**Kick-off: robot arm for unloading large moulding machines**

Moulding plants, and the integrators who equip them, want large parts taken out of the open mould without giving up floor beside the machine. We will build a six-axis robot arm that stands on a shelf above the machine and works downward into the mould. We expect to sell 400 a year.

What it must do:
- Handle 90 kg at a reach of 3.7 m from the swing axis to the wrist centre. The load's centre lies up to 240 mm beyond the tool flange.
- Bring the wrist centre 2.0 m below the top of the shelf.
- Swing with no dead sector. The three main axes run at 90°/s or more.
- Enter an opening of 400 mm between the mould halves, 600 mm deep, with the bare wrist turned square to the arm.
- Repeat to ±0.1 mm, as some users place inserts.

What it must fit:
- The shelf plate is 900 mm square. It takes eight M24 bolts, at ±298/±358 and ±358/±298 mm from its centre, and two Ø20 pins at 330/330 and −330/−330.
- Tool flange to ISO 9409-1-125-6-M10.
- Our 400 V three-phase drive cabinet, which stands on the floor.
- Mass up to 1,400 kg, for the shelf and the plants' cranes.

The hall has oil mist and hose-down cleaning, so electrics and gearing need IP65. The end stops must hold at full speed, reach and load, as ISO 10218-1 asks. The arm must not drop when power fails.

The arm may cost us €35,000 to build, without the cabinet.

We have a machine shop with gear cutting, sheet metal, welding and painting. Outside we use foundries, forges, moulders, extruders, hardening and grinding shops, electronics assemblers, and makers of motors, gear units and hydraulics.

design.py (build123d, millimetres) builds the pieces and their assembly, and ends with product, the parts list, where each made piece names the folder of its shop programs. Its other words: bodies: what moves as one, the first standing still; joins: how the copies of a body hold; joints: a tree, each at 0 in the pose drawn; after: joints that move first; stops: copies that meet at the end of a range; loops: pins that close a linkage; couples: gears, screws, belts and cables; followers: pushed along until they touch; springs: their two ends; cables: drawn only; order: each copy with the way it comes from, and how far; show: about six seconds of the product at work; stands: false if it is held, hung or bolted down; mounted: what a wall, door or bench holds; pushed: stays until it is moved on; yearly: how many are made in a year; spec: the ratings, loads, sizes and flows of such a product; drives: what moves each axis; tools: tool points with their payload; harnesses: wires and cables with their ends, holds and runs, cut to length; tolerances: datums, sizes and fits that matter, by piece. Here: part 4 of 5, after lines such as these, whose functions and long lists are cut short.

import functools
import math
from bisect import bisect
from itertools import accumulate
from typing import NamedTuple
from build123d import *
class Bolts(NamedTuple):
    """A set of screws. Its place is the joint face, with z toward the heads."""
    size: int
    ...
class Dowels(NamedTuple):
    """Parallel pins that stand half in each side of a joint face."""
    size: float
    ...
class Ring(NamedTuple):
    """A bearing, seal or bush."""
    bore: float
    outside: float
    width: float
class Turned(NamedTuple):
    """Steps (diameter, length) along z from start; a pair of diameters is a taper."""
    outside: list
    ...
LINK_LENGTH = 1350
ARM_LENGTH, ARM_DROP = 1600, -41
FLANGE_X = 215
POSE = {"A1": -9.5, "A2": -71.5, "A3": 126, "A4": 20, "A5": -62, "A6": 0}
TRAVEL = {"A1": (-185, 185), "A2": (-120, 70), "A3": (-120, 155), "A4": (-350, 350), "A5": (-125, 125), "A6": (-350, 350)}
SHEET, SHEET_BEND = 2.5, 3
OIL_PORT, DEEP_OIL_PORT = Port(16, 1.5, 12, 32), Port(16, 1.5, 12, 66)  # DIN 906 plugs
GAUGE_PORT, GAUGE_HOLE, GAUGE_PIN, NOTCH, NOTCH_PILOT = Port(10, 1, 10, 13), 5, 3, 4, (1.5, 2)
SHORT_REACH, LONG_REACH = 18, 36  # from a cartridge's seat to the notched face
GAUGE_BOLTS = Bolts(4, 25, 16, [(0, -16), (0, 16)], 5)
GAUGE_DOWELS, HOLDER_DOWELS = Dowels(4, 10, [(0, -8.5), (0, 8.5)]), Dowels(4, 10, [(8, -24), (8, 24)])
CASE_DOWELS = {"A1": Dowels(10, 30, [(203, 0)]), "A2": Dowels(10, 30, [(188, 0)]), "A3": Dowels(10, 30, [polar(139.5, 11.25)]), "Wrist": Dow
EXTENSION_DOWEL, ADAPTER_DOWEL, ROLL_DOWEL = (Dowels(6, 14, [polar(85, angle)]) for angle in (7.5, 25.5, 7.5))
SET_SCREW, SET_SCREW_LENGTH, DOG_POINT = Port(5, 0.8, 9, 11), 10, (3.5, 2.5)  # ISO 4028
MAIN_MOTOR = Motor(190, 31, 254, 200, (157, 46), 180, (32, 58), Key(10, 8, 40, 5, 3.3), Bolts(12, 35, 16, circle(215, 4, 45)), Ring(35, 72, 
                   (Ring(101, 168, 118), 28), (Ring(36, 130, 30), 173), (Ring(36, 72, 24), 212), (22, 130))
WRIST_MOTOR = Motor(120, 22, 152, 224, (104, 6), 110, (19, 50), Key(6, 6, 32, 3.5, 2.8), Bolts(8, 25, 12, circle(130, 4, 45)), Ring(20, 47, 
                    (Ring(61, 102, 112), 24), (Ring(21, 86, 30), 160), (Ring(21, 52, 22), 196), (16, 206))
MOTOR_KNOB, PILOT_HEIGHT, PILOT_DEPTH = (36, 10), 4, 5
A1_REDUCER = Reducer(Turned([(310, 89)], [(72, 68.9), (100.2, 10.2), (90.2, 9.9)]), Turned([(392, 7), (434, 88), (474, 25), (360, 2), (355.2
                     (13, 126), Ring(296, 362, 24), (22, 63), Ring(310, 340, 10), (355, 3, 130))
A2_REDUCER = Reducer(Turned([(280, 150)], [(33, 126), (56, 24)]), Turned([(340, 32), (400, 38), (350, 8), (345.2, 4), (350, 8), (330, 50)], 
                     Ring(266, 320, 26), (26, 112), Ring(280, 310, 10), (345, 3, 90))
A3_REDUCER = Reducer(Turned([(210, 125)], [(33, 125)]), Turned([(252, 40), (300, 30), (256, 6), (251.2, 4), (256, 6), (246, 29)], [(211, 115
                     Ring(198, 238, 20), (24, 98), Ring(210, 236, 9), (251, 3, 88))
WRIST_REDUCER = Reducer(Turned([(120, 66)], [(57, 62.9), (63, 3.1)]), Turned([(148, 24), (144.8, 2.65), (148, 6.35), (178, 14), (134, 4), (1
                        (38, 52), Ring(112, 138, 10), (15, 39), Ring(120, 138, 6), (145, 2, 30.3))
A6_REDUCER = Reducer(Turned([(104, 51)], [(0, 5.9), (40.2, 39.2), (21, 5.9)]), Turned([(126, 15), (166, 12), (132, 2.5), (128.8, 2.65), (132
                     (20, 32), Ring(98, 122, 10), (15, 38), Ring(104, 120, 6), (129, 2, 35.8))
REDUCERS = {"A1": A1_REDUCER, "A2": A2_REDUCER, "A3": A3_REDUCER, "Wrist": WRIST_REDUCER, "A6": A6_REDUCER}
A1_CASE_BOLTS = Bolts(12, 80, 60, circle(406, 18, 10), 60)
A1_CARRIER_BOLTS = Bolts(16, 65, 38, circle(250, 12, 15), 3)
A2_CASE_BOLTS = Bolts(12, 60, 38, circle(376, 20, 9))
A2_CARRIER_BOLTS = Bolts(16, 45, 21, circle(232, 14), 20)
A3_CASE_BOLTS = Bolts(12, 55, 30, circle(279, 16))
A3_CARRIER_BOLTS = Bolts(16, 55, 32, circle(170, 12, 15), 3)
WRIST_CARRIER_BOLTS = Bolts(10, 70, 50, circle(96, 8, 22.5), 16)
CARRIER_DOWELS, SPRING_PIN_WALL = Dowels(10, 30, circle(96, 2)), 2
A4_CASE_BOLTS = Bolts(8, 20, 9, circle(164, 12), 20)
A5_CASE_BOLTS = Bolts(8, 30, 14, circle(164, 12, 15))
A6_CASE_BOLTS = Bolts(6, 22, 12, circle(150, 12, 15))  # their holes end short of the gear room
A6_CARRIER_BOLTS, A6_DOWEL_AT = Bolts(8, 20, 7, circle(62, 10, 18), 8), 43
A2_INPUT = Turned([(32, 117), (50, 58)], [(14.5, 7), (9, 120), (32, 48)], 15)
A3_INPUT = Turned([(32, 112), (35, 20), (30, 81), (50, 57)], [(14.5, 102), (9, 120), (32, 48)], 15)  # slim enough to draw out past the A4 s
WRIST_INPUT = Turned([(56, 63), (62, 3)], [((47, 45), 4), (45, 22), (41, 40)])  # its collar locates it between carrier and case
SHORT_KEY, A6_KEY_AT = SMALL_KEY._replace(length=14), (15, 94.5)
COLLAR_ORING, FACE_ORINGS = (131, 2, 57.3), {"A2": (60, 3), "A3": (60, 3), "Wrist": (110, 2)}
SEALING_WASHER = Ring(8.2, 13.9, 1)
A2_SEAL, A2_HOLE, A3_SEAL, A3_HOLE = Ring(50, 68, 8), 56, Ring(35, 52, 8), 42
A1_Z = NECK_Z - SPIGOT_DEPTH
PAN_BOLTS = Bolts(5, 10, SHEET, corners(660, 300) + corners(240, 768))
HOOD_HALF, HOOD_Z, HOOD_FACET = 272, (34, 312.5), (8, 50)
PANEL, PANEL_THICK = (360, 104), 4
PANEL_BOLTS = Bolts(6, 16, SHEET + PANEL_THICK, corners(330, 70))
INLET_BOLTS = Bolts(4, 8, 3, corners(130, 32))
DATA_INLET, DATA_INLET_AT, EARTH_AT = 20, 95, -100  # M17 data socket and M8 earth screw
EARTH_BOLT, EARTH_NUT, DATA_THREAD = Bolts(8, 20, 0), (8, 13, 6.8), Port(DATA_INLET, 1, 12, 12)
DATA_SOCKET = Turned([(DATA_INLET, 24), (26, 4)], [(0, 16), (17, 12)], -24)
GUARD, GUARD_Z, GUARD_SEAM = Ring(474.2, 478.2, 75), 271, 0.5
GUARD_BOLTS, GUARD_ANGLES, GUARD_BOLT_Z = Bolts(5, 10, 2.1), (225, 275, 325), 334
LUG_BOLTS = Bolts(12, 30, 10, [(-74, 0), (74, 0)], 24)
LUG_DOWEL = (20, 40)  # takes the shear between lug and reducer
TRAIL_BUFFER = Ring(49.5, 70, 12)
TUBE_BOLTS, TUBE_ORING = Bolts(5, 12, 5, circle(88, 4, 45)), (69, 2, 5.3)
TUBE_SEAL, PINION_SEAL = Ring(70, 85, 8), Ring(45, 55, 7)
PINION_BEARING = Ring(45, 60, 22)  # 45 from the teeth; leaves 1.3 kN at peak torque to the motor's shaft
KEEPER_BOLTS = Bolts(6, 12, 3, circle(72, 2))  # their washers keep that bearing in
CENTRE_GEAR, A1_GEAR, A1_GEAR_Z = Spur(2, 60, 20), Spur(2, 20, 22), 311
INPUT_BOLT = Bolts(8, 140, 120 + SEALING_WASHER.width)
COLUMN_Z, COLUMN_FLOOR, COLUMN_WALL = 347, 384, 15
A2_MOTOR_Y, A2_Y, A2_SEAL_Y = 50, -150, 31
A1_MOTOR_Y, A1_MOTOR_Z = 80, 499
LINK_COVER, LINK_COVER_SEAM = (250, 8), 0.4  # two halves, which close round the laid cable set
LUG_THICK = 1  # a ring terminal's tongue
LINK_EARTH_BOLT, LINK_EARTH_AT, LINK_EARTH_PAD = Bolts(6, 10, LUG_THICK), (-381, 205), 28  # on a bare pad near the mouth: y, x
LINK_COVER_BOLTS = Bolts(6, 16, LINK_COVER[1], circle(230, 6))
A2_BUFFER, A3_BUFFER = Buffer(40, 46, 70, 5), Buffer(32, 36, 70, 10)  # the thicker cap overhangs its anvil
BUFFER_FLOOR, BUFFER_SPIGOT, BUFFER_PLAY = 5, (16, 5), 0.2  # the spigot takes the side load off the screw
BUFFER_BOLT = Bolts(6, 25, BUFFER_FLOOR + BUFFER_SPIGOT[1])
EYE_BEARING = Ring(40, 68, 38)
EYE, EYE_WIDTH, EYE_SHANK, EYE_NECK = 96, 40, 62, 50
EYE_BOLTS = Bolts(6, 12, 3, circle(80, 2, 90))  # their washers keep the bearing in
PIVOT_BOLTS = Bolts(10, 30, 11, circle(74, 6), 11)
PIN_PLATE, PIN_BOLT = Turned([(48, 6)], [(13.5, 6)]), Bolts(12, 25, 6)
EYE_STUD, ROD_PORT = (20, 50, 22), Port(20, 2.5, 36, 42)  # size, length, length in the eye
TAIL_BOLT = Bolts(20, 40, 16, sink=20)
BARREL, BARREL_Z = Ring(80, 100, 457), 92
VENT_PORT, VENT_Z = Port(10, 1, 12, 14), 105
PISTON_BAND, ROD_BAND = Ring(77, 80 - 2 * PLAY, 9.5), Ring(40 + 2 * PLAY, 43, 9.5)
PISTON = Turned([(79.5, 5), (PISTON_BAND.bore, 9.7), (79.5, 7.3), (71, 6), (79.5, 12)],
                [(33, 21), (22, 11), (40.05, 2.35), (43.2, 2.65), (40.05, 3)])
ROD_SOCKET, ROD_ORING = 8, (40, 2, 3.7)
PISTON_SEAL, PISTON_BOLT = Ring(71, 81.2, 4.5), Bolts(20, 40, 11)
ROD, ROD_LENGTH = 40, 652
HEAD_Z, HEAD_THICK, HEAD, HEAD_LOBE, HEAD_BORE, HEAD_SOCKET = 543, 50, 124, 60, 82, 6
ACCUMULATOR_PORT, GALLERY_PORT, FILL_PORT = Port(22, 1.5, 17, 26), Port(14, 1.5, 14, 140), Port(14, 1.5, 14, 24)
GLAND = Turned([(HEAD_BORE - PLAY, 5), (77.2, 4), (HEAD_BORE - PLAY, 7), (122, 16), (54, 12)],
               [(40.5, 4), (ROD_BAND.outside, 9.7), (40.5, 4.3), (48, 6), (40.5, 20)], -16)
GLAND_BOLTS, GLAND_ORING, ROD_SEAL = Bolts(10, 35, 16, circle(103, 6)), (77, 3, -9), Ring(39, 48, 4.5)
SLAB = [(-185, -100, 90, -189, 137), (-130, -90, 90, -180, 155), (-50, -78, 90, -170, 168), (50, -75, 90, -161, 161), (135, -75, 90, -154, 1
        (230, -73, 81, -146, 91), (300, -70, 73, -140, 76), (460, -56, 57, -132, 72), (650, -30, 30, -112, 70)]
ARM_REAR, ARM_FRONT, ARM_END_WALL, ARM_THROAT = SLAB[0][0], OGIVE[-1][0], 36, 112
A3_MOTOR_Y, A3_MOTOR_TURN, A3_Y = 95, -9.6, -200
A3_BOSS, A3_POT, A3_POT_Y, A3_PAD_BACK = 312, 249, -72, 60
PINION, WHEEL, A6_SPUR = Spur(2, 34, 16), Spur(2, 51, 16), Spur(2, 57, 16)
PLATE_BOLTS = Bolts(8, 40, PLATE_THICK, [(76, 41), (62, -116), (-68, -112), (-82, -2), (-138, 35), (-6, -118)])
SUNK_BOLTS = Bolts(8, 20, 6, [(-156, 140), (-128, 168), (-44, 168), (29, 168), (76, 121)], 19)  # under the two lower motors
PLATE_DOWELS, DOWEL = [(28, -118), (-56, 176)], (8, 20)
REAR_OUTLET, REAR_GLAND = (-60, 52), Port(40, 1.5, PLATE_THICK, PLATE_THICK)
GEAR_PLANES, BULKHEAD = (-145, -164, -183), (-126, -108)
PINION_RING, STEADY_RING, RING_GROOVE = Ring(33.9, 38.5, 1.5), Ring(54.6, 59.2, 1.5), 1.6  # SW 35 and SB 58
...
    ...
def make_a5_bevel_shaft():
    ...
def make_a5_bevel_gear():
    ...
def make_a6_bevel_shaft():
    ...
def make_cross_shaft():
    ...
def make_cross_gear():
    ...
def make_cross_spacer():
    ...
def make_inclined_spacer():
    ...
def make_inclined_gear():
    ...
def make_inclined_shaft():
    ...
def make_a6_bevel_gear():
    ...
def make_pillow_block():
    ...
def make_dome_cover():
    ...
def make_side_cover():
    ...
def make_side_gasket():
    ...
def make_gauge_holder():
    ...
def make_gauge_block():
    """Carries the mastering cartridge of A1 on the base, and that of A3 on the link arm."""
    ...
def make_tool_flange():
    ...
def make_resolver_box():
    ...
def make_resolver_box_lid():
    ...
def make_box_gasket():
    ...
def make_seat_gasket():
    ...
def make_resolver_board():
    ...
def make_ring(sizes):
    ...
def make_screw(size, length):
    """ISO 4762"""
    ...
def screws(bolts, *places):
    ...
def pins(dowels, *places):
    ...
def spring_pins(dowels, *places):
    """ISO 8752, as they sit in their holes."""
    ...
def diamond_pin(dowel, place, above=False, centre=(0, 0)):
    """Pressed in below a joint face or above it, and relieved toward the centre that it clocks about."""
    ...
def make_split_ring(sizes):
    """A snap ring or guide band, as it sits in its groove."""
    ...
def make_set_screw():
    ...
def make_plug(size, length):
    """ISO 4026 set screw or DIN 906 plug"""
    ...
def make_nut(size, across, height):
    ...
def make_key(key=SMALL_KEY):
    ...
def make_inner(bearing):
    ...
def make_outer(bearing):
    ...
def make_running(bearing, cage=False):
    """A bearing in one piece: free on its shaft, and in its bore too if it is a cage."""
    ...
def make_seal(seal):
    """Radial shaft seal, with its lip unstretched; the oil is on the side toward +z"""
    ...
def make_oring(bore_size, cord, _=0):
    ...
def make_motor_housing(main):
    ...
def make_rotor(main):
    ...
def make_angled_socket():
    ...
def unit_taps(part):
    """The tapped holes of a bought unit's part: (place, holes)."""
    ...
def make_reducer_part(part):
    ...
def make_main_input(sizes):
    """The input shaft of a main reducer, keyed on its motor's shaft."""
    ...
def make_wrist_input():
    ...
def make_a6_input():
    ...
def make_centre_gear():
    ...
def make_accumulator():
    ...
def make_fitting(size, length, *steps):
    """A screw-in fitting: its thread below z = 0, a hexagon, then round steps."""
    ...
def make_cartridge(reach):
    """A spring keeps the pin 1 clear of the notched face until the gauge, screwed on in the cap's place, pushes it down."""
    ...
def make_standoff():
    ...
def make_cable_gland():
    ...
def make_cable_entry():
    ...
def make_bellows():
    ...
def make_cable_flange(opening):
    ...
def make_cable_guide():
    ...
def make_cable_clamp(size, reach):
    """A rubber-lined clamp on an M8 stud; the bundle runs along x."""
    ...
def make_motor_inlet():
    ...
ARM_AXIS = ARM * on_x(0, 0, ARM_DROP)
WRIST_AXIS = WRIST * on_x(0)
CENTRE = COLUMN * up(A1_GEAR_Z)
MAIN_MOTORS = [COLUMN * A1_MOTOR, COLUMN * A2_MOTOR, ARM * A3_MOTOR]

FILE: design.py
MAIN_ROTORS = [meshed(MAIN_MOTORS[0], A1_GEAR, CENTRE, CENTRE_GEAR), *MAIN_MOTORS[1:]]
A5_SPINDLE = WRIST_AXIS
A5_GEAR = meshed(WRIST * off_y(0), LARGE_MITRE, A5_SPINDLE, LARGE_MITRE)
A6_GEAR = SWING * on_x(SKEW_APEX)
INCLINED = meshed(SWING * INCLINE, SKEW, A6_GEAR, SKEW)
INCLINED_END = INCLINED * up(-SKEW_SPAN) * FLIP
CROSS_END = meshed(SWING * off_y(-SKEW_APEX), SKEW, INCLINED_END, SKEW)
CROSS = CROSS_END * FLIP * up(SKEW_APEX)
A6_SPINDLE = meshed(WRIST_AXIS, SMALL_MITRE, CROSS, SMALL_MITRE)
SHAFTS = [spindle * up(-ARM_LENGTH) for spindle in (WRIST_AXIS, A5_SPINDLE, A6_SPINDLE)]
WHEELS = [shaft * up(x) for shaft, x in zip(SHAFTS, GEAR_PLANES)]
PINIONS = [meshed(ARM * on_x(x, *at), gear, wheel, mate)
           for x, at, gear, wheel, mate in zip(GEAR_PLANES, WRIST_MOTOR_AT, (PINION, PINION, A6_SPUR), WHEELS, (WHEEL, WHEEL, A6_SPUR))]
WRIST_MOTORS = [ARM * place for place in WRIST_MOTOR_SEATS]
WRIST_ROTORS = [pinion * up(motor.position.X - x) * FLIP for pinion, motor, x in zip(PINIONS, WRIST_MOTOR_SEATS, GEAR_PLANES)]
WRIST_SOCKETS = [motor * on_x(WRIST_MOTOR.side / 2, s * WRIST_MOTOR.sockets[0], WRIST_MOTOR.sockets[1]) * Rot(0, 0, swivel - 90)
                 for motor, swivel in zip(WRIST_MOTORS, SOCKET_SWIVEL) for s in (-1, 1)]
CASES = [COLUMN * up(A1_Z), COLUMN * on_y(A2_Y, *SHOULDER), ARM * on_y(A3_Y), WRIST * on_x(A4_X), SWING * on_y(A5_Y), SWING * off_x(A6_X)]
CASE_FACES = {name: place * up(REDUCERS[name].flange[1]) * FLIP for name, place in zip(CASE_DOWELS, CASES)}
CARRIERS = [BASE * up(A1_Z), LINK * on_y(A2_Y), LINK * on_y(A3_Y, LINK_LENGTH), ARM_AXIS * up(ARM_LENGTH + A4_X), WRIST * on_y(A5_Y), CASES[5]]
TUBES = [ARM * ARM_NOSE * up(z) for z in (0, EXTENSION.end, EXTENSION.end + ADAPTER.end)]
STEADY_AT = TUBES[0] * up(EXTENSION.start - STEADY_RIM)
DRIVE_SHAFTS = list(zip(SHAFTS, (A4_SHAFT, A5_SHAFT, A6_SHAFT), SHAFT_X))
KEY_PLACES = [*[shaft * key_place(stock.outside, x + z) for shaft, stock, x in DRIVE_SHAFTS for z in (KEY_IN, stock.width - KEY_IN)],
              *[place * key_place(*key) for place, key in zip((A5_SPINDLE, A5_GEAR, A6_SPINDLE, CROSS), KEYS.values())]]
SHORT_KEYS = [CASES[5] * key_place(*A6_KEY_AT), INCLINED * key_place(*INCLINED_KEY)]
SET_SCREWS = [SWING * place * up(DOME_GROOVE[0] / 2 + SET_SCREW_LENGTH - A5_DRUM[-1][1]) for place in DOME_SCREWS]
PINION_BEARINGS = [motor * up(-PILOT_DEPTH - B6807.width) for motor in WRIST_MOTORS]
A4_SEALS = [ARM * CHAMBER_SEAL_SEAT * up(-A4_SEAL.width), TUBES[2]]
A5_SEALS, A6_SEALS = ([ARM_AXIS * up(x + seal.width) * FLIP, ARM_AXIS * up(x + tube.width - seal.width)] for (_, tube, x), seal in zip(DRIVE_SHAFTS, (A5_SEAL, A6_SEAL)))
A6_SEALS.append(WRIST_AXIS * up(A5_BEVEL_SHAFT.start + A5_BEVEL_SHAFT.inside[0][1]) * FLIP)

QUILL_BEARINGS_Z = (QUILL.end - B6906.width, A5_COUPLING.end)
TRUNNION_BEARINGS_Z = (TRUNNION.end - B6202.width, TRUNNION.start + TRUNNION.inside[0][1] - B6202.width)
BLOCK_BEARINGS = [SWING * BLOCK_AT * up(z) for z in (BLOCK[2] + BLOCK_NOSE - B6002.width, -BLOCK_NOSE)]
TOE_Z = SKEW.point(1, toe=True)[1]
GEAR_ENDS = [CROSS_END * up(TOE_Z), INCLINED_END * up(TOE_Z), A6_GEAR * up(A6_BEVEL_GEAR.start) * FLIP]
SHIMS = [CROSS * up(TRUNNION.end), CROSS * up(TRUNNION_BEARINGS_Z[1] - SMALL_SHIM.width), A6_GEAR * up(TOE_Z)]
PINS = [COLUMN * TAIL_PIN, LINK * CRANK_PIN]
EYES = [CYLINDER * Rot(0, -90, 0), CYLINDER * up(PULL.length) * Rot(0, -90, 180)]
PLATES = [*[eye * up(EYE_BEARING.width / 2) for eye in EYES], WRIST * on_y(A5_Y + WRIST_INPUT.end), *[BASE * end for end in BAR_ENDS]]
HEAD_AT = CYLINDER * up(HEAD_Z)
GLAND_AT = HEAD_AT * GLAND_SEAT
PISTON_AT = CYLINDER * up(ROD_Z + ROD_SOCKET - PISTON.end)
GAUGE_BLOCKS = [BASE * A1_BLOCK, LINK * A3_BLOCK]
LONG_GAUGES = [GAUGE_BLOCKS[0] * BLOCK_GAUGE, LINK * LINK_GAUGE, SWING * SWING_GAUGE, SWING * HOLDER_SEAT * HOLDER_GAUGE]
SHORT_GAUGES = [GAUGE_BLOCKS[1] * BLOCK_GAUGE, TUBES[2] * ROLL_GAUGE]
# Two plugs for each oil room: A1, A2, A3, the spur gears, A4, A5 with the mitres, A6 with its bevels
OIL_PLUGS = [COLUMN * A1_OIL, *[frame * place for frame, places in (*zip(CASES, CASE_PLUGS.values()), (ARM, PLATE_OIL), (TUBES[2], ROLL_OIL), (WRIST, TEE_OIL),
                                                                    (SWING * CHEEK_FACE * up(GASKET), COVER_OIL)) for place in places]]
CONDUIT_ENDS = [COLUMN * OUTLET, LINK * HAND_SEAT * up(LINK_COVER[1]), ARM * INLET]
CLAMPS = [frame * stud * Rot(0, 0, turn) for frame, stud, turn in zip((BASE, COLUMN, LINK, ARM), (BASE_STUD, COLUMN_STUD, LINK_STUD, ARM_STUD), CLAMP_TURNS)]
GROMMETS = [ARM * A3_MOTOR * Pos(x, y, SLAB[0][2] - A3_MOTOR_Y) for x, y in A3_LEADS]
PANEL_FACE = BASE * PORTAL * up(SHEET + PANEL_THICK)
EARTH_FACE = PANEL_FACE * Pos(EARTH_AT, 0, -PANEL_THICK - EARTH_NUT[2]) * FLIP
BUFFERS = [LINK * place for place in A2_BUFFERS] + [ARM * place for place in A3_BUFFERS]
BOX_FOOT = COLUMN * BOX_SEAT * up(BOX_GASKET)
BOARD_AT_BOX = BOX_FOOT * Pos(0, BOARD_AT, BOX_FLOOR + STANDOFF)
TOOL = SWING * on_x(FLANGE_X)

if __name__ == "__main__":
    assembly = Compound(children=[
        BASE * make_base_frame(),  # Base frame-1
        BASE * PAN_SEAT * make_base_pan(),  # Base pan-1
        *screws(PAN_BOLTS, BASE * PAN_SEAT),  # Pan screw
        BASE * make_connection_housing(),  # Connection housing-1
        BASE * up(HOOD_Z[1]) * make_housing_lid(),  # Housing lid-1
        BASE * PORTAL * up(SHEET) * make_connector_panel(),  # Connector panel-1
        BASE * BASE_STUD * FLIP * make_panel_bracket(),  # Panel bracket-1
        *screws(PANEL_BOLTS, BASE * PORTAL),  # Panel screw
        PANEL_FACE * make_motor_inlet(),  # Motor inlet-1
        *screws(INLET_BOLTS, PANEL_FACE),  # Inlet screw
        PANEL_FACE * Pos(DATA_INLET_AT, 0) * turned(DATA_SOCKET),  # Data inlet-1
        PANEL_FACE * Pos(DATA_INLET_AT, 0, -PANEL_THICK) * FLIP * make_nut(DATA_INLET, 24, 4),  # Data inlet nut-1
        PANEL_FACE * Pos(EARTH_AT, 0) * make_screw(*EARTH_BOLT[:2]),  # Earth screw-1
        *[EARTH_FACE * up(z) * make_nut(*EARTH_NUT) for z in (-EARTH_NUT[2], LUG_THICK)],  # Earth nut
        BASE * TRAIL * make_trailing_stop(),  # Trailing stop-1
        BASE * BAR_ENDS[0] * FLIP * make_stop_bar(),  # Stop bar-1
        *[BASE * end * make_ring(TRAIL_BUFFER) for end in TRAIL_ENDS],  # A1 buffer
        *[BASE * end * up(TRAIL_BUFFER.width) * make_crush_sleeve() for end in TRAIL_ENDS],  # Crush sleeve
        *[place * make_stop_plate() for place in PLATES[3:]],  # Stop plate

        CASES[0] * make_reducer_part("A1 case"),  # A1 reducer case-1
        CARRIERS[0] * make_reducer_part("A1 carrier"),  # A1 reducer carrier-1
        CENTRE * make_centre_gear(),  # A1 reducer input-1
        *[CASES[0] * up(z) * make_running(A1_REDUCER.bearing) for z in A1_REDUCER.bearings_z],  # A1 output bearing
        CASES[0] * up(A1_REDUCER.case.start) * make_seal(A1_REDUCER.seal),  # A1 output seal-1
        CASES[0] * up(A1_REDUCER.oring[2]) * make_oring(*A1_REDUCER.oring),  # A1 O-ring-1
        *screws(A1_CASE_BOLTS, COLUMN * up(COLUMN_Z) * FLIP),  # A1 case screw
        *screws(A1_CARRIER_BOLTS, CARRIERS[0] * FLIP),  # A1 carrier screw
        CARRIERS[0] * make_cable_tube(),  # Cable tube-1
        CARRIERS[0] * up(TUBE_ORING[2]) * make_oring(*TUBE_ORING),  # Tube O-ring-1
        *screws(TUBE_BOLTS, CARRIERS[0] * FLIP),  # Cable tube screw
        COLUMN * up(COLUMN_Z + A1_RECESS + TUBE_SEAL.width) * FLIP * make_seal(TUBE_SEAL),  # Cable tube seal-1
        COLUMN * PINION_SEAT * up(-PINION_BEARING.width - PINION_SEAL.width) * make_seal(PINION_SEAL),  # A1 pinion seal-1
        COLUMN * PINION_SEAT * FLIP * make_running(PINION_BEARING),  # A1 pinion bearing-1
        *[COLUMN * PINION_SEAT * Pos(x, y) * make_ring(GEAR_WASHER) for x, y in KEEPER_BOLTS.spots],  # Keeper washer
        *screws(KEEPER_BOLTS, COLUMN * PINION_SEAT),  # Keeper screw
        MAIN_ROTORS[0] * up(A1_GEAR_Z - A1_MOTOR_Z) * make_a1_pinion(),  # A1 pinion-1
        *[place * up(-MAIN_MOTOR.shaft[1] - INPUT_BOLT.grip) * make_ring(SEALING_WASHER) for place in MAIN_ROTORS],  # Sealing washer
        *screws(INPUT_BOLT, *[place * up(-MAIN_MOTOR.shaft[1]) * FLIP for place in MAIN_ROTORS]),  # Input screw
        COLUMN * up(GUARD_Z) * make_drum_guard(),  # Drum guard-1
        *screws(GUARD_BOLTS, *[COLUMN * place for place in GUARD_SEATS]),  # Guard screw
        COLUMN * make_stop_lug(),  # Stop lug-1
        *screws(LUG_BOLTS, COLUMN * LUG_SEAT),  # Lug screw
        COLUMN * LUG_DOWEL_SEAT * up(-LUG_DOWEL[1] / 2) * make_ring(Ring(0, *LUG_DOWEL)),  # Lug dowel-1
        COLUMN * make_rotating_column(),  # Rotating column-1

        *[place * make_motor_housing(True) for place in MAIN_MOTORS],  # Main motor housing
        *[place * up(MAIN_MOTOR.stator[1]) * make_ring(MAIN_MOTOR.stator[0]) for place in MAIN_MOTORS],  # Main motor stator
        *[place * make_rotor(True) for place in MAIN_ROTORS],  # Main motor rotor
        *[place * up(z) * make_running(MAIN_MOTOR.bearing) for place in MAIN_MOTORS for z in MAIN_MOTOR.bearings_z],  # Main motor bearing
        *[place * up(MAIN_MOTOR.brake[1]) * make_ring(MAIN_MOTOR.brake[0]) for place in MAIN_MOTORS],  # Main motor brake
        *[place * up(MAIN_MOTOR.resolver[1]) * make_ring(MAIN_MOTOR.resolver[0]) for place in MAIN_MOTORS],  # Main motor resolver
        *screws(MAIN_MOTOR.bolts, *MAIN_MOTORS),  # Main motor screw

        CASES[1] * make_reducer_part("A2 case"),  # A2 reducer case-1
        CARRIERS[1] * make_reducer_part("A2 carrier"),  # A2 reducer carrier-1
        MAIN_ROTORS[1] * up(A2_Y - A2_MOTOR_Y) * make_main_input(A2_INPUT),  # A2 reducer input-1
        *[CASES[1] * up(z) * make_running(A2_REDUCER.bearing) for z in A2_REDUCER.bearings_z],  # A2 output bearing
        CASES[1] * up(A2_REDUCER.case.start) * make_seal(A2_REDUCER.seal),  # A2 output seal-1
        CASES[1] * up(A2_REDUCER.oring[2]) * make_oring(*A2_REDUCER.oring),  # A2 O-ring-1
        *screws(A2_CASE_BOLTS, COLUMN * A2_SEAT),  # A2 case screw
        *screws(A2_CARRIER_BOLTS, LINK * LOWER_SEAT),  # A2 carrier screw
        COLUMN * off_y(A2_SEAL_Y + A2_SEAL.width, *SHOULDER) * make_seal(A2_SEAL),  # A2 input seal-1
        *[place * up(0.4 * FACE_ORINGS["A2"][1]) * make_oring(*FACE_ORINGS["A2"]) for place in CARRIERS[1:3]],  # Hub O-ring
        LINK * make_link_arm(),  # Link arm-1
        *[LINK * HAND_SEAT * Rot(0, 0, turn) * make_link_cover() for turn in (0, 180)],  # Link cover
        *screws(LINK_COVER_BOLTS, LINK * HAND_SEAT),  # Link cover screw
        *screws(LINK_EARTH_BOLT, LINK * LINK_EARTH),  # Link earth screw
        *[LINK * place * make_buffer(A2_BUFFER) for place in A2_BUFFERS],  # A2 buffer
        *[LINK * place * up(BUFFER_FLOOR + A2_BUFFER.length) * make_buffer_cap(A2_BUFFER) for place in A2_BUFFERS],  # A2 buffer cap

        *[place * make_pivot_pin() for place in PINS],  # Pivot pin
        *screws(PIVOT_BOLTS, *PINS),  # Pivot screw
        *[place * make_balancer_eye() for place in EYES],  # Balancer eye
        *[place * up(-EYE_BEARING.width / 2) * make_inner(EYE_BEARING) for place in EYES],  # Eye bearing inner
        *[place * up(-EYE_BEARING.width / 2) * make_outer(EYE_BEARING) for place in EYES],  # Eye bearing outer
        *[place * Pos(x, y) * make_ring(GEAR_WASHER) for place in PLATES[:2] for x, y in EYE_BOLTS.spots],  # Eye washer
        *screws(EYE_BOLTS, *PLATES[:2]),  # Eye screw
        *[place * make_retaining_plate() for place in PLATES[:3]],  # Retaining plate
        *screws(PIN_BOLT, *PLATES),  # Retaining screw
        EYES[1] * on_x(EYE_SHANK - EYE_STUD[2] + EYE_STUD[1]) * turned(Turned([EYE_STUD[:2]], start=-EYE_STUD[1])),  # Eye stud-1
        *screws(TAIL_BOLT, CYLINDER * up(EYE_SHANK)),  # Tail screw
        CYLINDER * make_cylinder_cap(),  # Cylinder cap-1
        CYLINDER * up(BARREL_Z) * make_cylinder_barrel(),  # Cylinder barrel-1
        CYLINDER * up(BARREL_Z) * VENT * make_fitting(VENT_PORT.size, 7, (13, 5), (11, 8)),  # Breather-1
        HEAD_AT * make_cylinder_head(),  # Cylinder head-1
        PISTON_AT * make_piston(),  # Piston-1
        PISTON_AT * PISTON.centred(PISTON_BAND, 1) * make_split_ring(PISTON_BAND),  # Piston guide band-1
        PISTON_AT * PISTON.centred(PISTON_SEAL, 3) * make_ring(PISTON_SEAL),  # Piston seal-1
        CYLINDER * up(ROD_Z + ROD_ORING[2]) * make_oring(*ROD_ORING),  # Rod O-ring-1
        *screws(PISTON_BOLT, CYLINDER * up(ROD_Z) * FLIP),  # Piston screw
        CYLINDER * up(ROD_Z) * make_piston_rod(),  # Piston rod-1
        GLAND_AT * make_rod_gland(),  # Rod gland-1
        GLAND_AT * up(GLAND_ORING[2]) * make_oring(*GLAND_ORING),  # Gland O-ring-1
        GLAND_AT * GLAND.centred(ROD_BAND, 1, inside=True) * make_split_ring(ROD_BAND),  # Rod guide band-1
        GLAND_AT * GLAND.centred(ROD_SEAL, 3, inside=True) * make_ring(ROD_SEAL),  # Rod seal-1
        *screws(GLAND_BOLTS, GLAND_AT),  # Gland screw
        CYLINDER * up(BELLOWS_Z) * make_bellows(),  # Bellows-1
        *[HEAD_AT * place * make_accumulator() for place in ACCUMULATOR_SEATS],  # Accumulator
        HEAD_AT * GALLERIES[0] * up(-1) * make_plug(GALLERY_PORT.size, 8),  # Gallery plug-1
        HEAD_AT * GALLERIES[1] * make_fitting(GALLERY_PORT.size, 10, (19, 14), (50, 26)),  # Pressure gauge-1
        HEAD_AT * FILL * make_fitting(FILL_PORT.size, 10, (19, 8), (16, 24)),  # Fill valve-1
        HEAD_AT * RELIEF * make_fitting(FILL_PORT.size, 10, (19, 10), (18, 36)),  # Relief valve-1

        CASES[2] * make_reducer_part("A3 case"),  # A3 reducer case-1
        CARRIERS[2] * make_reducer_part("A3 carrier"),  # A3 reducer carrier-1
        MAIN_ROTORS[2] * up(A3_Y - A3_MOTOR_Y) * make_main_input(A3_INPUT),  # A3 reducer input-1
        *[CASES[2] * up(z) * make_running(A3_REDUCER.bearing) for z in A3_REDUCER.bearings_z],  # A3 output bearing
        CASES[2] * up(A3_REDUCER.case.start) * make_seal(A3_REDUCER.seal),  # A3 output seal-1
        CASES[2] * up(A3_REDUCER.oring[2]) * make_oring(*A3_REDUCER.oring),  # A3 O-ring-1
        *screws(A3_CASE_BOLTS, ARM * A3_SEAT),  # A3 case screw
        *screws(A3_CARRIER_BOLTS, LINK * UPPER_SEAT),  # A3 carrier screw
        ARM * make_arm_housing(),  # Arm housing-1
        ARM * off_y(A3_POT_Y + A3_SEAL.width) * make_seal(A3_SEAL),  # A3 input seal-1
        *[ARM * place * make_buffer(A3_BUFFER) for place in A3_BUFFERS],  # A3 buffer
        *[ARM * place * up(BUFFER_FLOOR + A3_BUFFER.length) * make_buffer_cap(A3_BUFFER) for place in A3_BUFFERS],  # A3 buffer cap
        *screws(BUFFER_BOLT, *[place * up(-BUFFER_SPIGOT[1]) for place in BUFFERS]),  # Buffer screw

        ARM * make_motor_plate(),  # Motor plate-1
        *screws(PLATE_BOLTS, ARM * ARM_BACK),  # Motor plate screw
        *screws(SUNK_BOLTS, ARM * ARM_BACK),  # Sunk plate screw
        ARM * ARM_BACK * Pos(*PLATE_DOWELS[0], -DOWEL[1] / 2) * make_ring(Ring(0, *DOWEL)),  # Dowel-1
        diamond_pin(Dowels(*DOWEL, PLATE_DOWELS[1:]), ARM * ARM_BACK, centre=PLATE_DOWELS[0]),  # Plate dowel-1
        *[place * make_motor_housing(False) for place in WRIST_MOTORS],  # Wrist motor housing
        *[place * up(WRIST_MOTOR.stator[1]) * make_ring(WRIST_MOTOR.stator[0]) for place in WRIST_MOTORS],  # Wrist motor stator
        *[place * make_rotor(False) for place in WRIST_ROTORS],  # Wrist motor rotor
        *[place * up(z) * make_running(WRIST_MOTOR.bearing, cage=True) for place in WRIST_MOTORS for z in WRIST_MOTOR.bearings_z],  # Wrist motor bearing
        *[place * up(WRIST_MOTOR.brake[1]) * make_ring(WRIST_MOTOR.brake[0]) for place in WRIST_MOTORS],  # Wrist motor brake
        *[place * up(WRIST_MOTOR.resolver[1]) * make_ring(WRIST_MOTOR.resolver[0]) for place in WRIST_MOTORS],  # Wrist motor resolver
        *[place * make_angled_socket() for place in WRIST_SOCKETS],  # Wrist motor socket
        *screws(WRIST_MOTOR.bolts, *WRIST_MOTORS),  # Wrist motor screw
        PINIONS[0] * make_a4_pinion(),  # A4 pinion-1
        PINIONS[1] * make_a5_pinion(),  # A5 pinion-1
        PINIONS[2] * make_a6_pinion(),  # A6 pinion-1
        *[place * make_inner(B6807) for place in PINION_BEARINGS],  # Pinion bearing inner
        *[place * make_outer(B6807) for place in PINION_BEARINGS],  # Pinion bearing outer
        *[place * sizes.centred(PINION_RING, 1) * make_split_ring(PINION_RING) for place, sizes in zip(PINIONS, (A4_PINION, A5_PINION, A6_PINION))],  # Pinion circlip

        ARM_AXIS * up(ARM_REAR - B6805.width - ROW_SHIM.width) * make_ring(ROW_SHIM),  # Wheel shim-1
        WHEELS[0] * make_a4_wheel(),  # A4 wheel-1
        WHEELS[1] * make_a5_wheel(),  # A5 wheel-1
        WHEELS[2] * make_a6_wheel(),  # A6 wheel-1
        ARM_AXIS * up(BULKHEAD[0]) * make_inner(B6812),  # A4 wheel bearing inner-1
        ARM_AXIS * up(BULKHEAD[0]) * make_outer(B6812),  # A4 wheel bearing outer-1
        WHEELS[0] * make_inner(B6808),  # A5 wheel bearing inner-1
        WHEELS[0] * make_outer(B6808),  # A5 wheel bearing outer-1
        *[place * make_inner(B6805) for place in (WHEELS[2] * up(A6_WHEEL.start), WHEELS[1])],  # A6 wheel bearing inner
        *[place * make_outer(B6805) for place in (WHEELS[2] * up(A6_WHEEL.start), WHEELS[1])],  # A6 wheel bearing outer
        SHAFTS[0] * up(SHAFT_X[0]) * make_a4_drive_shaft(),  # A4 drive shaft-1
        SHAFTS[1] * up(SHAFT_X[1]) * make_a5_drive_shaft(),  # A5 drive shaft-1
        SHAFTS[2] * up(SHAFT_X[2]) * make_a6_drive_shaft(),  # A6 drive shaft-1
        *[ARM_AXIS * up(x) * make_running(A5_BUSH) for x in BUSHES_X],  # A5 steady bush
        *[ARM_AXIS * up(x) * make_ring(A5_JACKET) for x in BUSHES_X],  # A5 bush jacket
        *[ARM_AXIS * up(x) * make_running(A6_BUSH) for x in BUSHES_X],  # A6 steady bush
        *[ARM_AXIS * up(x) * make_ring(A6_JACKET) for x in BUSHES_X],  # A6 bush jacket
        *[place * make_key() for place in KEY_PLACES],  # Key
        STEADY_AT * make_shaft_steady(),  # Shaft steady-1
        STEADY_AT * up(STEADY.inside[0][1]) * make_inner(B6809),  # Steady bearing inner-1
        STEADY_AT * up(STEADY.inside[0][1]) * make_outer(B6809),  # Steady bearing outer-1
        STEADY_AT * STEADY.centred(STEADY_RING, 2, inside=True) * make_split_ring(STEADY_RING),  # Steady circlip-1
        TUBES[0] * make_arm_extension(),  # Arm extension-1
        *screws(EXTENSION_BOLTS, TUBES[0]),  # Extension screw
        TUBES[1] * make_wrist_adapter(),  # Wrist adapter-1
        *screws(ADAPTER_BOLTS, TUBES[1]),  # Adapter screw
        TUBES[2] * make_roll_housing(),  # Roll housing-1
        *screws(ROLL_BOLTS, TUBES[2]),  # Roll housing screw
        *[place * make_seal(A4_SEAL) for place in A4_SEALS],  # A4 shaft seal
        *[place * make_seal(A5_SEAL) for place in A5_SEALS],  # A5 shaft seal
        *[place * make_seal(A6_SEAL) for place in A6_SEALS],  # A6 shaft seal

        *[place * make_reducer_part("Wrist case") for place in CASES[3:5]],  # Wrist reducer case
        *[place * make_reducer_part("Wrist carrier") for place in CARRIERS[3:5]],  # Wrist reducer carrier
        *[place * make_wrist_input() for place in (CASES[3], A5_GEAR * FLIP * up(A5_Y))],  # Wrist reducer input
        *[place * up(z) * make_running(WRIST_REDUCER.bearing) for place in CASES[3:5] for z in WRIST_REDUCER.bearings_z],  # Wrist output bearing
        *[place * up(WRIST_REDUCER.case.start) * make_seal(WRIST_REDUCER.seal) for place in CASES[3:5]],  # Wrist output seal
        CASES[3] * up(COLLAR_ORING[2]) * make_oring(*COLLAR_ORING),  # Collar O-ring-1
        CASES[4] * up(WRIST_REDUCER.oring[2]) * make_oring(*WRIST_REDUCER.oring),  # Wrist O-ring-1
        *[place * up(0.4 * FACE_ORINGS["Wrist"][1]) * make_oring(*FACE_ORINGS["Wrist"]) for place in CARRIERS[3:5]],  # Carrier O-ring
        *screws(WRIST_CARRIER_BOLTS, *CARRIERS[3:5]),  # Wrist carrier screw
        *spring_pins(CARRIER_DOWELS, *CARRIERS[3:5]),  # Carrier dowel
        *screws(A4_CASE_BOLTS, WRIST * on_x(A4_SEAT_X)),  # A4 case screw
        *screws(A5_CASE_BOLTS, SWING * A5_SEAT),  # A5 case screw
        WRIST * make_wrist_body(),  # Wrist body-1
        WRIST_AXIS * make_wrist_quill(),  # Wrist quill-1
        WRIST * off_x(QUILL.start + QUILL_SEAL.width) * make_seal(QUILL_SEAL),  # Quill seal-1
        *screws(QUILL_BOLTS, WRIST * off_x(QUILL.start + QUILL_BOLTS.grip)),  # Quill screw
        *[WRIST_AXIS * up(z) * make_inner(B6906) for z in QUILL_BEARINGS_Z],  # Quill bearing inner
        *[WRIST_AXIS * up(z) * make_outer(B6906) for z in QUILL_BEARINGS_Z],  # Quill bearing outer
        A5_SPINDLE * make_a5_bevel_shaft(),  # A5 bevel shaft-1
        A5_SPINDLE * make_a5_coupling(),  # A5 coupling-1
        A5_GEAR * make_a5_bevel_gear(),  # A5 bevel gear-1
        WRIST * on_y(A5_Y - LARGE_SHIM.width) * make_ring(LARGE_SHIM),  # Large shim-1
        A6_SPINDLE * make_a6_bevel_shaft(),  # A6 bevel shaft-1
        A6_SPINDLE * make_a6_coupling(),  # A6 coupling-1
        WRIST_AXIS * up(NOSE_BEARING_X) * make_inner(B6902),  # Nose bearing inner-1
        WRIST_AXIS * up(NOSE_BEARING_X) * make_outer(B6902),  # Nose bearing outer-1
        WRIST_AXIS * up(A5_BEVEL_SHAFT.start) * make_running(NEEDLE_CAGE, cage=True),  # Needle cage-1
        WRIST * on_y(0) * make_wrist_trunnion(),  # Wrist trunnion-1
        *screws(TRUNNION_BOLTS, WRIST * off_y(TEE_Y)),  # Trunnion screw
        *[CROSS * up(z) * make_inner(B6202) for z in TRUNNION_BEARINGS_Z],  # Cross bearing inner
        *[CROSS * up(z) * make_outer(B6202) for z in TRUNNION_BEARINGS_Z],  # Cross bearing outer
        WRIST * on_y(FORK_BOSS_Y) * make_inner(B6814),  # Fork bearing inner-1
        WRIST * on_y(FORK_BOSS_Y) * make_outer(B6814),  # Fork bearing outer-1
        WRIST * on_y(0) * TRUNNION.centred(FORK_RING, 2) * make_split_ring(FORK_RING),  # Fork circlip-1
        SWING * FORK_SEAT * up(-B6814.width - FORK_SEAL.width) * make_seal(FORK_SEAL),  # Fork seal-1
        CROSS * make_cross_shaft(),  # Cross shaft-1
        CROSS * up(TRUNNION_BEARINGS_Z[1] + B6202.width) * make_cross_spacer(),  # Cross spacer-1
        CROSS * up(TRUNNION_BEARINGS_Z[1] + B6202.width + 1) * make_seal(CROSS_SEAL),  # Cross seal-1
        *[place * make_ring(SMALL_SHIM) for place in SHIMS],  # Small shim
        CROSS_END * make_cross_gear(),  # Cross gear-1
        INCLINED_END * make_inclined_gear(),  # Inclined gear-1
        INCLINED * make_inclined_shaft(),  # Inclined shaft-1
        BLOCK_BEARINGS[1] * up(B6002.width) * make_inclined_spacer(),  # Inclined spacer-1
        SWING * BLOCK_AT * make_pillow_block(),  # Pillow block-1
        *screws(BLOCK_BOLTS, SWING * BLOCK_AT * BLOCK_FOOT),  # Pillow block screw
        *[SWING * BLOCK_AT * BLOCK_FOOT * Pos(x, y, -BLOCK_DOWEL_DEPTH) * make_ring(Ring(0, *BLOCK_DOWEL)) for x, y in BLOCK_DOWELS],  # Block dowel
        *[place * make_inner(B6002) for place in BLOCK_BEARINGS],  # Inclined bearing inner
        *[place * make_outer(B6002) for place in BLOCK_BEARINGS],  # Inclined bearing outer
        A6_GEAR * make_a6_bevel_gear(),  # A6 bevel gear-1
        *[place * make_ring(GEAR_WASHER) for place in GEAR_ENDS],  # Gear washer
        *screws(GEAR_BOLT, *GEAR_ENDS),  # Gear screw
        SWING * make_swing_housing(),  # Swing housing-1
        SWING * DOME_FACE * make_dome_cover(),  # Dome cover-1
        SWING * DOME_FACE * up(DOME_ORING[2]) * make_oring(*DOME_ORING),  # Dome O-ring-1
        *[place * make_set_screw() for place in SET_SCREWS],  # Set screw
        SWING * CHEEK_FACE * make_side_gasket(),  # Side gasket-1
        SWING * CHEEK_FACE * up(GASKET) * make_side_cover(),  # Side cover-1
        *screws(SIDE_COVER_BOLTS, SWING * CHEEK_FACE * up(GASKET)),  # Side cover screw
        SWING * HOLDER_SEAT * make_gauge_holder(),  # Gauge holder-1
        *screws(HOLDER_BOLTS, SWING * HOLDER_SEAT),  # Holder screw
        CASES[5] * make_reducer_part("A6 case"),  # A6 reducer case-1
        CARRIERS[5] * make_reducer_part("A6 carrier"),  # A6 reducer carrier-1
        CASES[5] * make_a6_input(),  # A6 reducer input-1
        *[place * make_key(SHORT_KEY) for place in SHORT_KEYS],  # Short key
        *[CASES[5] * up(z) * make_running(A6_REDUCER.bearing) for z in A6_REDUCER.bearings_z],  # A6 output bearing
        CASES[5] * up(A6_REDUCER.case.start) * make_seal(A6_REDUCER.seal),  # A6 output seal-1
        CASES[5] * up(A6_REDUCER.oring[2]) * make_oring(*A6_REDUCER.oring),  # A6 O-ring-1
        *screws(A6_CASE_BOLTS, SWING * A6_SEAT),  # A6 case screw
        TOOL * make_tool_flange(),  # Tool flange-1
        diamond_pin(Dowels(*DOWEL, [(A6_DOWEL_AT, 0)]), CASES[5], above=True),  # Flange dowel-1
        *screws(A6_CARRIER_BOLTS, SWING * on_x(A6_X)),  # A6 carrier screw

        *[place * make_gauge_block() for place in GAUGE_BLOCKS],  # Gauge block
        *screws(GAUGE_BOLTS, *GAUGE_BLOCKS),  # Gauge block screw
        *pins(GAUGE_DOWELS, *GAUGE_BLOCKS),  # Gauge dowel
        *pins(HOLDER_DOWELS, SWING * HOLDER_SEAT),  # Holder dowel
        *[diamond_pin(CASE_DOWELS[name], CASE_FACES[name], above=True) for name in ("A1", "A2", "A3")],  # Case dowel
        diamond_pin(CASE_DOWELS["Wrist"], CASE_FACES["Wrist"], above=True),  # Collar dowel-1
        *[diamond_pin(dowel, place) for dowel, place in zip((EXTENSION_DOWEL, ADAPTER_DOWEL, ROLL_DOWEL), TUBES)],  # Tube dowel
        *[place * make_cartridge(LONG_REACH) for place in LONG_GAUGES],  # Long cartridge
        *[place * make_cartridge(SHORT_REACH) for place in SHORT_GAUGES],  # Short cartridge
        *[place * up(-1) * make_plug(OIL_PORT.size, 8) for place in OIL_PLUGS],  # Oil plug
        COLUMN * BOX_SEAT * make_seat_gasket(),  # Seat gasket-1
        BOX_FOOT * make_resolver_box(),  # Resolver box-1
        *screws(BOX_BOLTS, BOX_FOOT),  # Box screw
        *[BOX_FOOT * Pos(x, y, BOX_FLOOR) * make_standoff() for x, y in STANDOFF_HOLES.spots],  # Standoff
        BOARD_AT_BOX * make_resolver_board(),  # Resolver board-1
        *screws(BOARD_BOLTS, BOARD_AT_BOX),  # Board screw
        COLUMN * BOX_SEAT * make_cable_entry(),  # Cable entry-1
        BOX_FOOT * up(BOX_DEPTH) * make_box_gasket(),  # Box gasket-1
        BOX_FOOT * up(BOX_DEPTH + BOX_GASKET) * make_resolver_box_lid(),  # Resolver box lid-1
        *screws(BOX_LID_BOLTS, BOX_FOOT * up(BOX_DEPTH + BOX_GASKET)),  # Box lid screw
        CONDUIT_ENDS[0] * make_cable_flange(CONDUIT),  # Conduit flange-1
        CONDUIT_ENDS[1] * make_cable_guide(),  # Cable guide-1
        CONDUIT_ENDS[2] * make_cable_flange(SLEEVE),  # Sleeve flange-1
        *screws(CONDUIT_BOLTS, *CONDUIT_ENDS),  # Conduit screw
        CLAMPS[0] * make_cable_clamp(CLAMP_SIZES[0], CLAMP_REACH[0]),  # Base cable clamp-1
        CLAMPS[1] * make_cable_clamp(CLAMP_SIZES[1], CLAMP_REACH[1]),  # Column cable clamp-1
        CLAMPS[2] * make_cable_clamp(CLAMP_SIZES[2], CLAMP_REACH[2]),  # Link cable clamp-1
        CLAMPS[3] * make_cable_clamp(CLAMP_SIZES[3], CLAMP_REACH[3]),  # Arm cable clamp-1
        ARM * off_x(PLATE_X, *REAR_OUTLET) * make_cable_gland(),  # Cable gland-1
        GROMMETS[0] * turned(SIGNAL_GROMMET),  # Signal grommet-1
        GROMMETS[1] * turned(POWER_GROMMET),  # Power grommet-1
    ])


# ---- The product
def at(place):
    return [round(v, 4) for v in place.position]


def way(place, length=1):
    """Along a place's z axis."""
    return [round(v * length, 7) for v in Plane(place).z_dir]


def one(*names, number=1):
    return [f"{name}-{number}" for name in names]


def several(name, count, lot=1):
    """The copies of a piece; lot 2 is the next so many."""
    count = len(count.spots) if isinstance(count, Bolts) else count
    return [f"{name}-{k + 1}" for k in range(count * (lot - 1), count * lot)]


def made(material, finish, *names):
    return {name: {"folder": name.lower().replace(" ", "_"), "material": material, "finish": finish} for name in names}


def bought(name, finish, grams, threads=None, material="steel"):
    return {"bought": name, "finish": finish, "material": material, "grams": grams, **({"threads": threads} if threads else {})}


def thread(port, length, male=True, place=Pos()):
    return [{"male": male, "d": port.size, "pitch": port.pitch, "from": at(place), "to": at(place * up(-length))}]


def tapped(part):
    return [hole for place, holes in unit_taps(part) for x, y in holes.spots for hole in thread(holes, holes.tapped, False, place * Pos(x, y))]


def motor_pieces(size, name, grams):
    parts = {"housing": GREY, "stator": "copper", "rotor": "steel", "bearing": "steel", "brake": "blackened steel", "resolver": "copper", "socket": "zinc steel"}
    return {f"{size} motor {part}": bought(name, finish, mass, (size, part) == ("Main", "rotor") and tapped("Main rotor"))
            for (part, finish), mass in zip(parts.items(), grams)}


def reducer_pieces(size, name, finish, grams):
    case, carrier, shaft, bearing, seal = grams
    return {f"{size} reducer case": bought(name, finish, case, tapped(f"{size} case")),
            f"{size} reducer carrier": bought(name, finish, carrier, tapped(f"{size} carrier")),
            f"{size} reducer input": bought(name, "steel", shaft, size == "A6" and tapped("A6 input")),
            f"{size} output bearing": bought(name, "steel", bearing),
            f"{size} output seal": bought(name, RUBBER, seal, material="rubber FKM")}


def bearing_pieces(name, kind, grams=None):
    """The balls and seals are weighed with the outer ring."""
    return {f"{name} {ring}": bought(kind, "steel", round(grams * share)) if grams else {"bought": kind} for ring, share in (("inner", 0.2), ("outer", 0.8))}


def bush_pieces(shaft, name, bush, jacket):
    return {f"{shaft} steady bush": bought(name, "bronze", bush, material="sintered bronze"), f"{shaft} bush jacket": bought(name, RUBBER, jacket, material="rubber NBR")}


def bushes(shaft, *numbers):
    return [copy for k in numbers for copy in one(f"{shaft} steady bush", f"{shaft} bush jacket", number=k)]


def seal_piece(seal, grams):
    return bought(f"radial shaft seal {seal.bore}x{seal.outside}x{seal.width} FKM", RUBBER, grams, material="rubber FKM")


def motor_case(size, number):
    fixed = one(*(f"{size} motor {part}" for part in ("housing", "stator", "brake", "resolver")), number=number)
    return fixed + several("Main motor bearing" if size == "Main" else "Wrist motor socket", 2, number)


def motor_unit(size, number):
    return motor_case(size, number) + [f"{size} motor rotor-{number}"] + several("Wrist motor bearing", 2, number) * (size == "Wrist")


def reducer_case(size, number=1):
    return one(f"{size} reducer case", f"{size} output seal", number=number) + several(f"{size} output bearing", 2, number)


def rings(name, number=1):
    return one(f"{name} inner", f"{name} outer", number=number)


def hinge(name, on, moves, place, **more):
    return {"name": name, "type": "hinge", "on": on, "moves": moves, "at": at(place), "axis": way(place), **more}


def slide(name, on, moves, place, *ends):
    return {**hinge(name, on, moves, place, range=list(ends)), "type": "slide"}


def axis(name, on, moves, place):
    return hinge(name, on, moves, place, range=[end - POSE[name] for end in TRAVEL[name]])


def couple(follows, drive, ratio, follower, driver, **more):
    return {"follows": follows, "drive": drive, "ratio": ratio, "between": [follower, driver], **more}


def put(copies, place=None, travel=None):
    """A step of the order: the copies come in along a place's z axis, from so far away."""
    step = {"put": [copies] if isinstance(copies, str) else copies}
    return {**step, "from": way(place, math.copysign(1, travel)), "travel": abs(travel)} if place else step


def lead(copy, *moves):
    """A step in several moves, listed from the copy's seat outward."""
    return {"put": [copy], "path": [way(place, travel) for place, travel in moves]}


def screw_in(name, bolts, place, lot=1):
    return put(several(name, bolts, lot), place, bolts.length + bolts.sink + 5)


def group(name, *steps):
    return {"group": name, "steps": list(steps)}


def reducer_steps(size, place, number=1, ring=None):
    """The input shafts of A2 and A3 come loose, and go in with their motors."""
    turning = one(f"{size} reducer carrier", *[f"{size} reducer input"] * (size not in ("A2", "A3")), number=number)
    return [put(reducer_case(size, number) + turning), put(f"{ring or size} O-ring-1", place, 90)]


def motor_group(number, shaft):
    place = MAIN_MOTORS[number - 1]
    return group(f"A{number} motor", put(motor_unit("Main", number)), put(shaft, place, -60),
                 put(f"Sealing washer-{number}", place, -120), put(f"Input screw-{number}", place, -260))


def plugs_in(*numbers):
    return [put(f"Oil plug-{k}", OIL_PLUGS[k - 1], 20) for k in numbers]


def buffers_on(axis, first):
    return [put(copy, BUFFERS[screw - 1], travel) for k, screw in enumerate((first, first + 1), 1)
            for copy, travel in ((f"{axis} buffer-{k}", 20), (f"Buffer screw-{screw}", 100), (f"{axis} buffer cap-{k}", 20))]


def key_in(number, *onward):
    return lead(f"Key-{number}", (KEY_PLACES[number - 1], 3), *onward or [(KEY_PLACES[number - 1], 30)])


def target(seconds, *angles):
    return {"move": {name: angle - POSE[name] for name, angle in zip(POSE, angles)}, "seconds": seconds}


ORANGE, DARK, GREY, RUBBER = "#ff8c14 paint", "#55554f paint", "#a8a8a0 paint", "black rubber"
IRON, CAST_ALLOY, ALLOY = "ductile iron", "aluminium A356", "aluminium 6061-T6"
MILD, S355, C45, TOUGH_STEEL, GEAR_STEEL = "mild steel S235", "structural steel S355", "steel C45", "alloy steel 42CrMo4", "case-hardening steel 16MnCr5"

# Socket screws are class 12.9, tightened to torque. Where the head bears on aluminium or the thread is in it they are class 8.8: M10 at 27 kN, M12 at 40 kN.
# Thread locker goes on those that turn with a shaft or open into a gear room, and on set screws, buffers, gauge blocks and the counterbalancer's screws and stud.
SCREWS = {"Pan": PAN_BOLTS, "Panel": PANEL_BOLTS, "Inlet": INLET_BOLTS, "Earth": EARTH_BOLT, "A1 case": A1_CASE_BOLTS, "A1 carrier": A1_CARRIER_BOLTS,
          "Cable tube": TUBE_BOLTS, "Keeper": KEEPER_BOLTS, "Input": INPUT_BOLT, "Guard": GUARD_BOLTS, "Lug": LUG_BOLTS, "Main motor": MAIN_MOTOR.bolts,
          "A2 case": A2_CASE_BOLTS, "A2 carrier": A2_CARRIER_BOLTS, "Link cover": LINK_COVER_BOLTS, "Eye": EYE_BOLTS, "Link earth": LINK_EARTH_BOLT, "Retaining": PIN_BOLT,
          "Piston": PISTON_BOLT, "Gland": GLAND_BOLTS, "A3 case": A3_CASE_BOLTS, "A3 carrier": A3_CARRIER_BOLTS, "Motor plate": PLATE_BOLTS,
          "Wrist motor": WRIST_MOTOR.bolts, "Extension": EXTENSION_BOLTS, "Adapter": ADAPTER_BOLTS, "Roll housing": ROLL_BOLTS, "Wrist carrier": WRIST_CARRIER_BOLTS,
          "A4 case": A4_CASE_BOLTS, "A5 case": A5_CASE_BOLTS, "Quill": QUILL_BOLTS, "Trunnion": TRUNNION_BOLTS, "Pillow block": BLOCK_BOLTS, "Gear": GEAR_BOLT,
          "Side cover": SIDE_COVER_BOLTS, "Holder": HOLDER_BOLTS, "A6 case": A6_CASE_BOLTS, "A6 carrier": A6_CARRIER_BOLTS, "Box": BOX_BOLTS, "Board": BOARD_BOLTS,
          "Box lid": BOX_LID_BOLTS, "Conduit": CONDUIT_BOLTS, "Pivot": PIVOT_BOLTS, "Tail": TAIL_BOLT, "Sunk plate": SUNK_BOLTS, "Gauge block": GAUGE_BOLTS,
          "Buffer": BUFFER_BOLT}
# All reducers and gears run in oil, in seven rooms that shaft seals part. Sealant closes the faces of motor plate, wrist motors, quill and trunnion,
# and the keyways of pressed hubs.
ORINGS = {**{size: reducer.oring for size, reducer in REDUCERS.items()}, "Gland": GLAND_ORING, "Dome": DOME_ORING, "Rod": ROD_ORING, "Tube": TUBE_ORING,
          "Collar": COLLAR_ORING, "Hub": FACE_ORINGS["A2"], "Carrier": FACE_ORINGS["Wrist"]}
PIECES = {
    **made(IRON, DARK, "Base frame"),
    **made(TOUGH_STEEL, DARK, "Stop lug"),
    **made(IRON, ORANGE, "Rotating column", "Link arm", "Wrist body"),
    **made(CAST_ALLOY, ORANGE, "Arm housing", "Swing housing", "Dome cover", "Side cover"),
    **made(MILD, DARK, "Base pan", "Connection housing", "Housing lid", "Drum guard", "Resolver box lid"),
    **made(MILD, "zinc steel", "Connector panel", "Panel bracket"),
    **made(MILD, ORANGE, "Link cover"),
    **made(ALLOY, ORANGE, "Motor plate", "Arm extension", "Wrist adapter", "Roll housing", "Gauge holder"),
    **made(ALLOY, "aluminium", "Shaft steady", "Wrist quill", "Pillow block"),
    **made(ALLOY, DARK, "Resolver box"),
    **made(S355, GREY, "Cylinder cap", "Cylinder barrel", "Cylinder head"),
    **made(S355, DARK, "Balancer eye"),
    **made("cast iron", "cast iron", "Piston", "Rod gland"),
    **made("hardened shaft steel", "chrome", "Piston rod"),
    **made(C45, "blackened steel", "Retaining plate", "Stop plate", "Cable tube", "Gauge block"),
    **made(MILD, "blackened steel", "Crush sleeve"),
    **made(TOUGH_STEEL, "blackened steel", "Trailing stop", "Stop bar", "Pivot pin"),
    **made("hardened shaft steel", "steel", "A6 drive shaft", "A4 drive shaft", "A5 drive shaft"),
    **made(C45, "steel", "A5 coupling", "A6 coupling", "Wrist trunnion", "Inclined spacer"),
    **made("bearing steel 100Cr6", "steel", "Cross spacer"),
    **made(C45, ORANGE, "Tool flange"),
    **made(GEAR_STEEL, "steel", "A1 pinion", "A4 pinion", "A5 pinion", "A6 pinion", "A4 wheel", "A5 wheel", "A6 wheel", "A5 bevel shaft", "A5 bevel gear",
           "A6 bevel shaft", "Cross shaft", "Cross gear", "Inclined gear", "Inclined shaft", "A6 bevel gear"),
    **made("rubber NBR", RUBBER, "Side gasket", "Box gasket", "Seat gasket"),
    **made("FR4", "green plastic", "Resolver board"),
    **made(MILD, "blackened steel", "A2 buffer", "A3 buffer"),
    **made(C45, "blackened steel", "A2 buffer cap", "A3 buffer cap"),

    **motor_pieces("Main", "AC servomotor 400 V 6 kW, 27 Nm at rest, to 4500 rpm, IP65, with 24 V holding brake and resolver", (9000, 10000, 6000, 290, 2600, 450)),
    **motor_pieces("Wrist", "AC servomotor 400 V 2.5 kW, 11 Nm at rest, to 4500 rpm, IP65, with shaft seal, 24 V holding brake and resolver", (3900, 4000, 2600, 105, 1100, 220, 55)),
    **reducer_pieces("A1", "hollow cycloidal reducer built to order, 3920 Nm, ratio 75", DARK, (43000, 44000, 1100, 3400, 170)),
    **reducer_pieces("A2", "cycloidal reducer built to order, 7000 Nm, ratio 250", DARK, (29000, 60000, 1300, 2500, 150)),
    **reducer_pieces("A3", "cycloidal reducer built to order, 3720 Nm, ratio 220", ORANGE, (14000, 27000, 2000, 950, 90)),
    **reducer_pieces("Wrist", "hollow cycloidal reducer built to order, 600 Nm, ratio 60", "blackened steel", (3440, 4200, 520, 190, 35)),
    **reducer_pieces("A6", "cycloidal reducer built to order, 410 Nm, ratio 81", "blackened steel", (2100, 3100, 480, 160, 25)),
    **bearing_pieces("Eye bearing", "sealed full-complement cylindrical roller bearing NNF 5008, 40x68x38", 540),
    **bearing_pieces("A4 wheel bearing", "ball bearing 6812 C3, 60x78x10", 104),
    **bearing_pieces("A5 wheel bearing", "ball bearing 6808 C4, 40x52x7", 34),
    **bearing_pieces("Pinion bearing", "ball bearing 6807, 35x47x7", 29),
    **bearing_pieces("Steady bearing", "sealed ball bearing 6809, 45x58x7", 40),
    **bearing_pieces("Quill bearing", "ball bearing 6906, 30x47x9", 50),
    **bearing_pieces("Fork bearing", "ball bearing 6814, 70x90x10", 134),
    **bearing_pieces("A6 wheel bearing", "BEARING 6805"),
    **bearing_pieces("Nose bearing", "BEARING 6902"),
    **bearing_pieces("Cross bearing", "BEARING 6202"),
    **bearing_pieces("Inclined bearing", "BEARING 6002"),
    **bush_pieces("A5", "rubber-mounted sintered bush for a 28 mm shaft", 25, 4),
    **bush_pieces("A6", "rubber-mounted sintered bush for a 14 mm shaft", 7, 1.7),
    "Needle cage": bought("needle roller cage K14x20x12", "steel", 8.5),
    "A1 pinion bearing": bought("needle roller bearing NKS 45, 45x60x22", "steel", 145),
    **{f"{name} seal": seal_piece(seal, grams) for name, seal, grams in (
        ("Cable tube", TUBE_SEAL, 18), ("A1 pinion", PINION_SEAL, 7), ("A2 input", A2_SEAL, 15), ("A3 input", A3_SEAL, 11), ("A4 shaft", A4_SEAL, 13),
        ("A5 shaft", A5_SEAL, 2), ("A6 shaft", A6_SEAL, 0.7), ("Quill", QUILL_SEAL, 9), ("Cross", CROSS_SEAL, 2.5), ("Fork", FORK_SEAL, 18))},
    "Piston seal": bought("piston seal 80x71x4.5 NBR, 250 bar", RUBBER, 7, material="rubber NBR"),
    "Rod seal": bought("rod seal 40x48x4.5 NBR, 250 bar", RUBBER, 4, material="rubber NBR"),
    **{f"{name} guide band": {**bought(f"slit guide band 9.5x1.5, bronze-filled PTFE, for a {size} mm {name.lower()}", "#6b4a2b plastic", grams, material="PTFE"), "flexible": True}
       for name, size, grams in (("Piston", BARREL.bore, 10), ("Rod", ROD, 5))},
    "Bellows": bought("rod bellows with breather holes, cuffs 40 and 54, 600 long, NBR", RUBBER, 190, material="rubber NBR"),
    "Accumulator": bought("hydraulic diaphragm accumulator 2.8 l, 210 bar, M22x1.5", DARK, 8200, thread(ACCUMULATOR_PORT, 14)),
    "Breather": bought("sintered breather M10x1", "brass", 14, thread(VENT_PORT, 7), "brass"),
    "Gallery plug": bought("DIN 906 plug M14x1.5", "zinc steel", 8, thread(GALLERY_PORT, 8)),
    "Pressure gauge": bought("pressure gauge 50 mm, 250 bar, M14x1.5", "stainless steel", 120, thread(GALLERY_PORT, 10)),
    "Fill valve": bought("test and fill coupling M14x1.5, 400 bar", "zinc steel", 55, thread(FILL_PORT, 10)),
    "Oil plug": bought("DIN 906 plug M16x1.5", "zinc steel", 11, thread(OIL_PORT, 8)),
    "Relief valve": bought("pressure relief valve M14x1.5, sealed at 130 bar", "zinc steel", 90, thread(FILL_PORT, 10)),
    **{f"{name} cartridge": bought(f"mastering gauge cartridge M10x1 with cap, for a face {reach} below its seat", GREY, 38, thread(GAUGE_PORT, 8))
       for name, reach in (("Long", LONG_REACH), ("Short", SHORT_REACH))},
    "A1 buffer": bought("hollow polyurethane buffer 70x50x12, 92 Shore A", RUBBER, 28, material="TPU"),
    "Motor inlet": bought("heavy-duty panel connector 24 B with IP65 back shell, six modules of 3 x 40 A and 4 x 10 A, earth bar, 830 V", GREY, 380, material="aluminium"),
    "Data inlet": bought("M17 panel socket with IP65 back shell, 12 poles, 60 V 3 A", "zinc steel", 35, thread(DATA_THREAD, 12), "brass"),
    "Data inlet nut": bought("lock nut M20x1", "zinc steel", 6, thread(DATA_THREAD, 4, False, up(4)), "brass"),
    "Conduit flange": bought("split conduit flange with clamp, size 36", "black plastic", 38, material="PA6"),
    "Cable guide": bought("split flanged cable guide with flared mouths, bore 44", "black plastic", 40, material="acetal (POM)"),
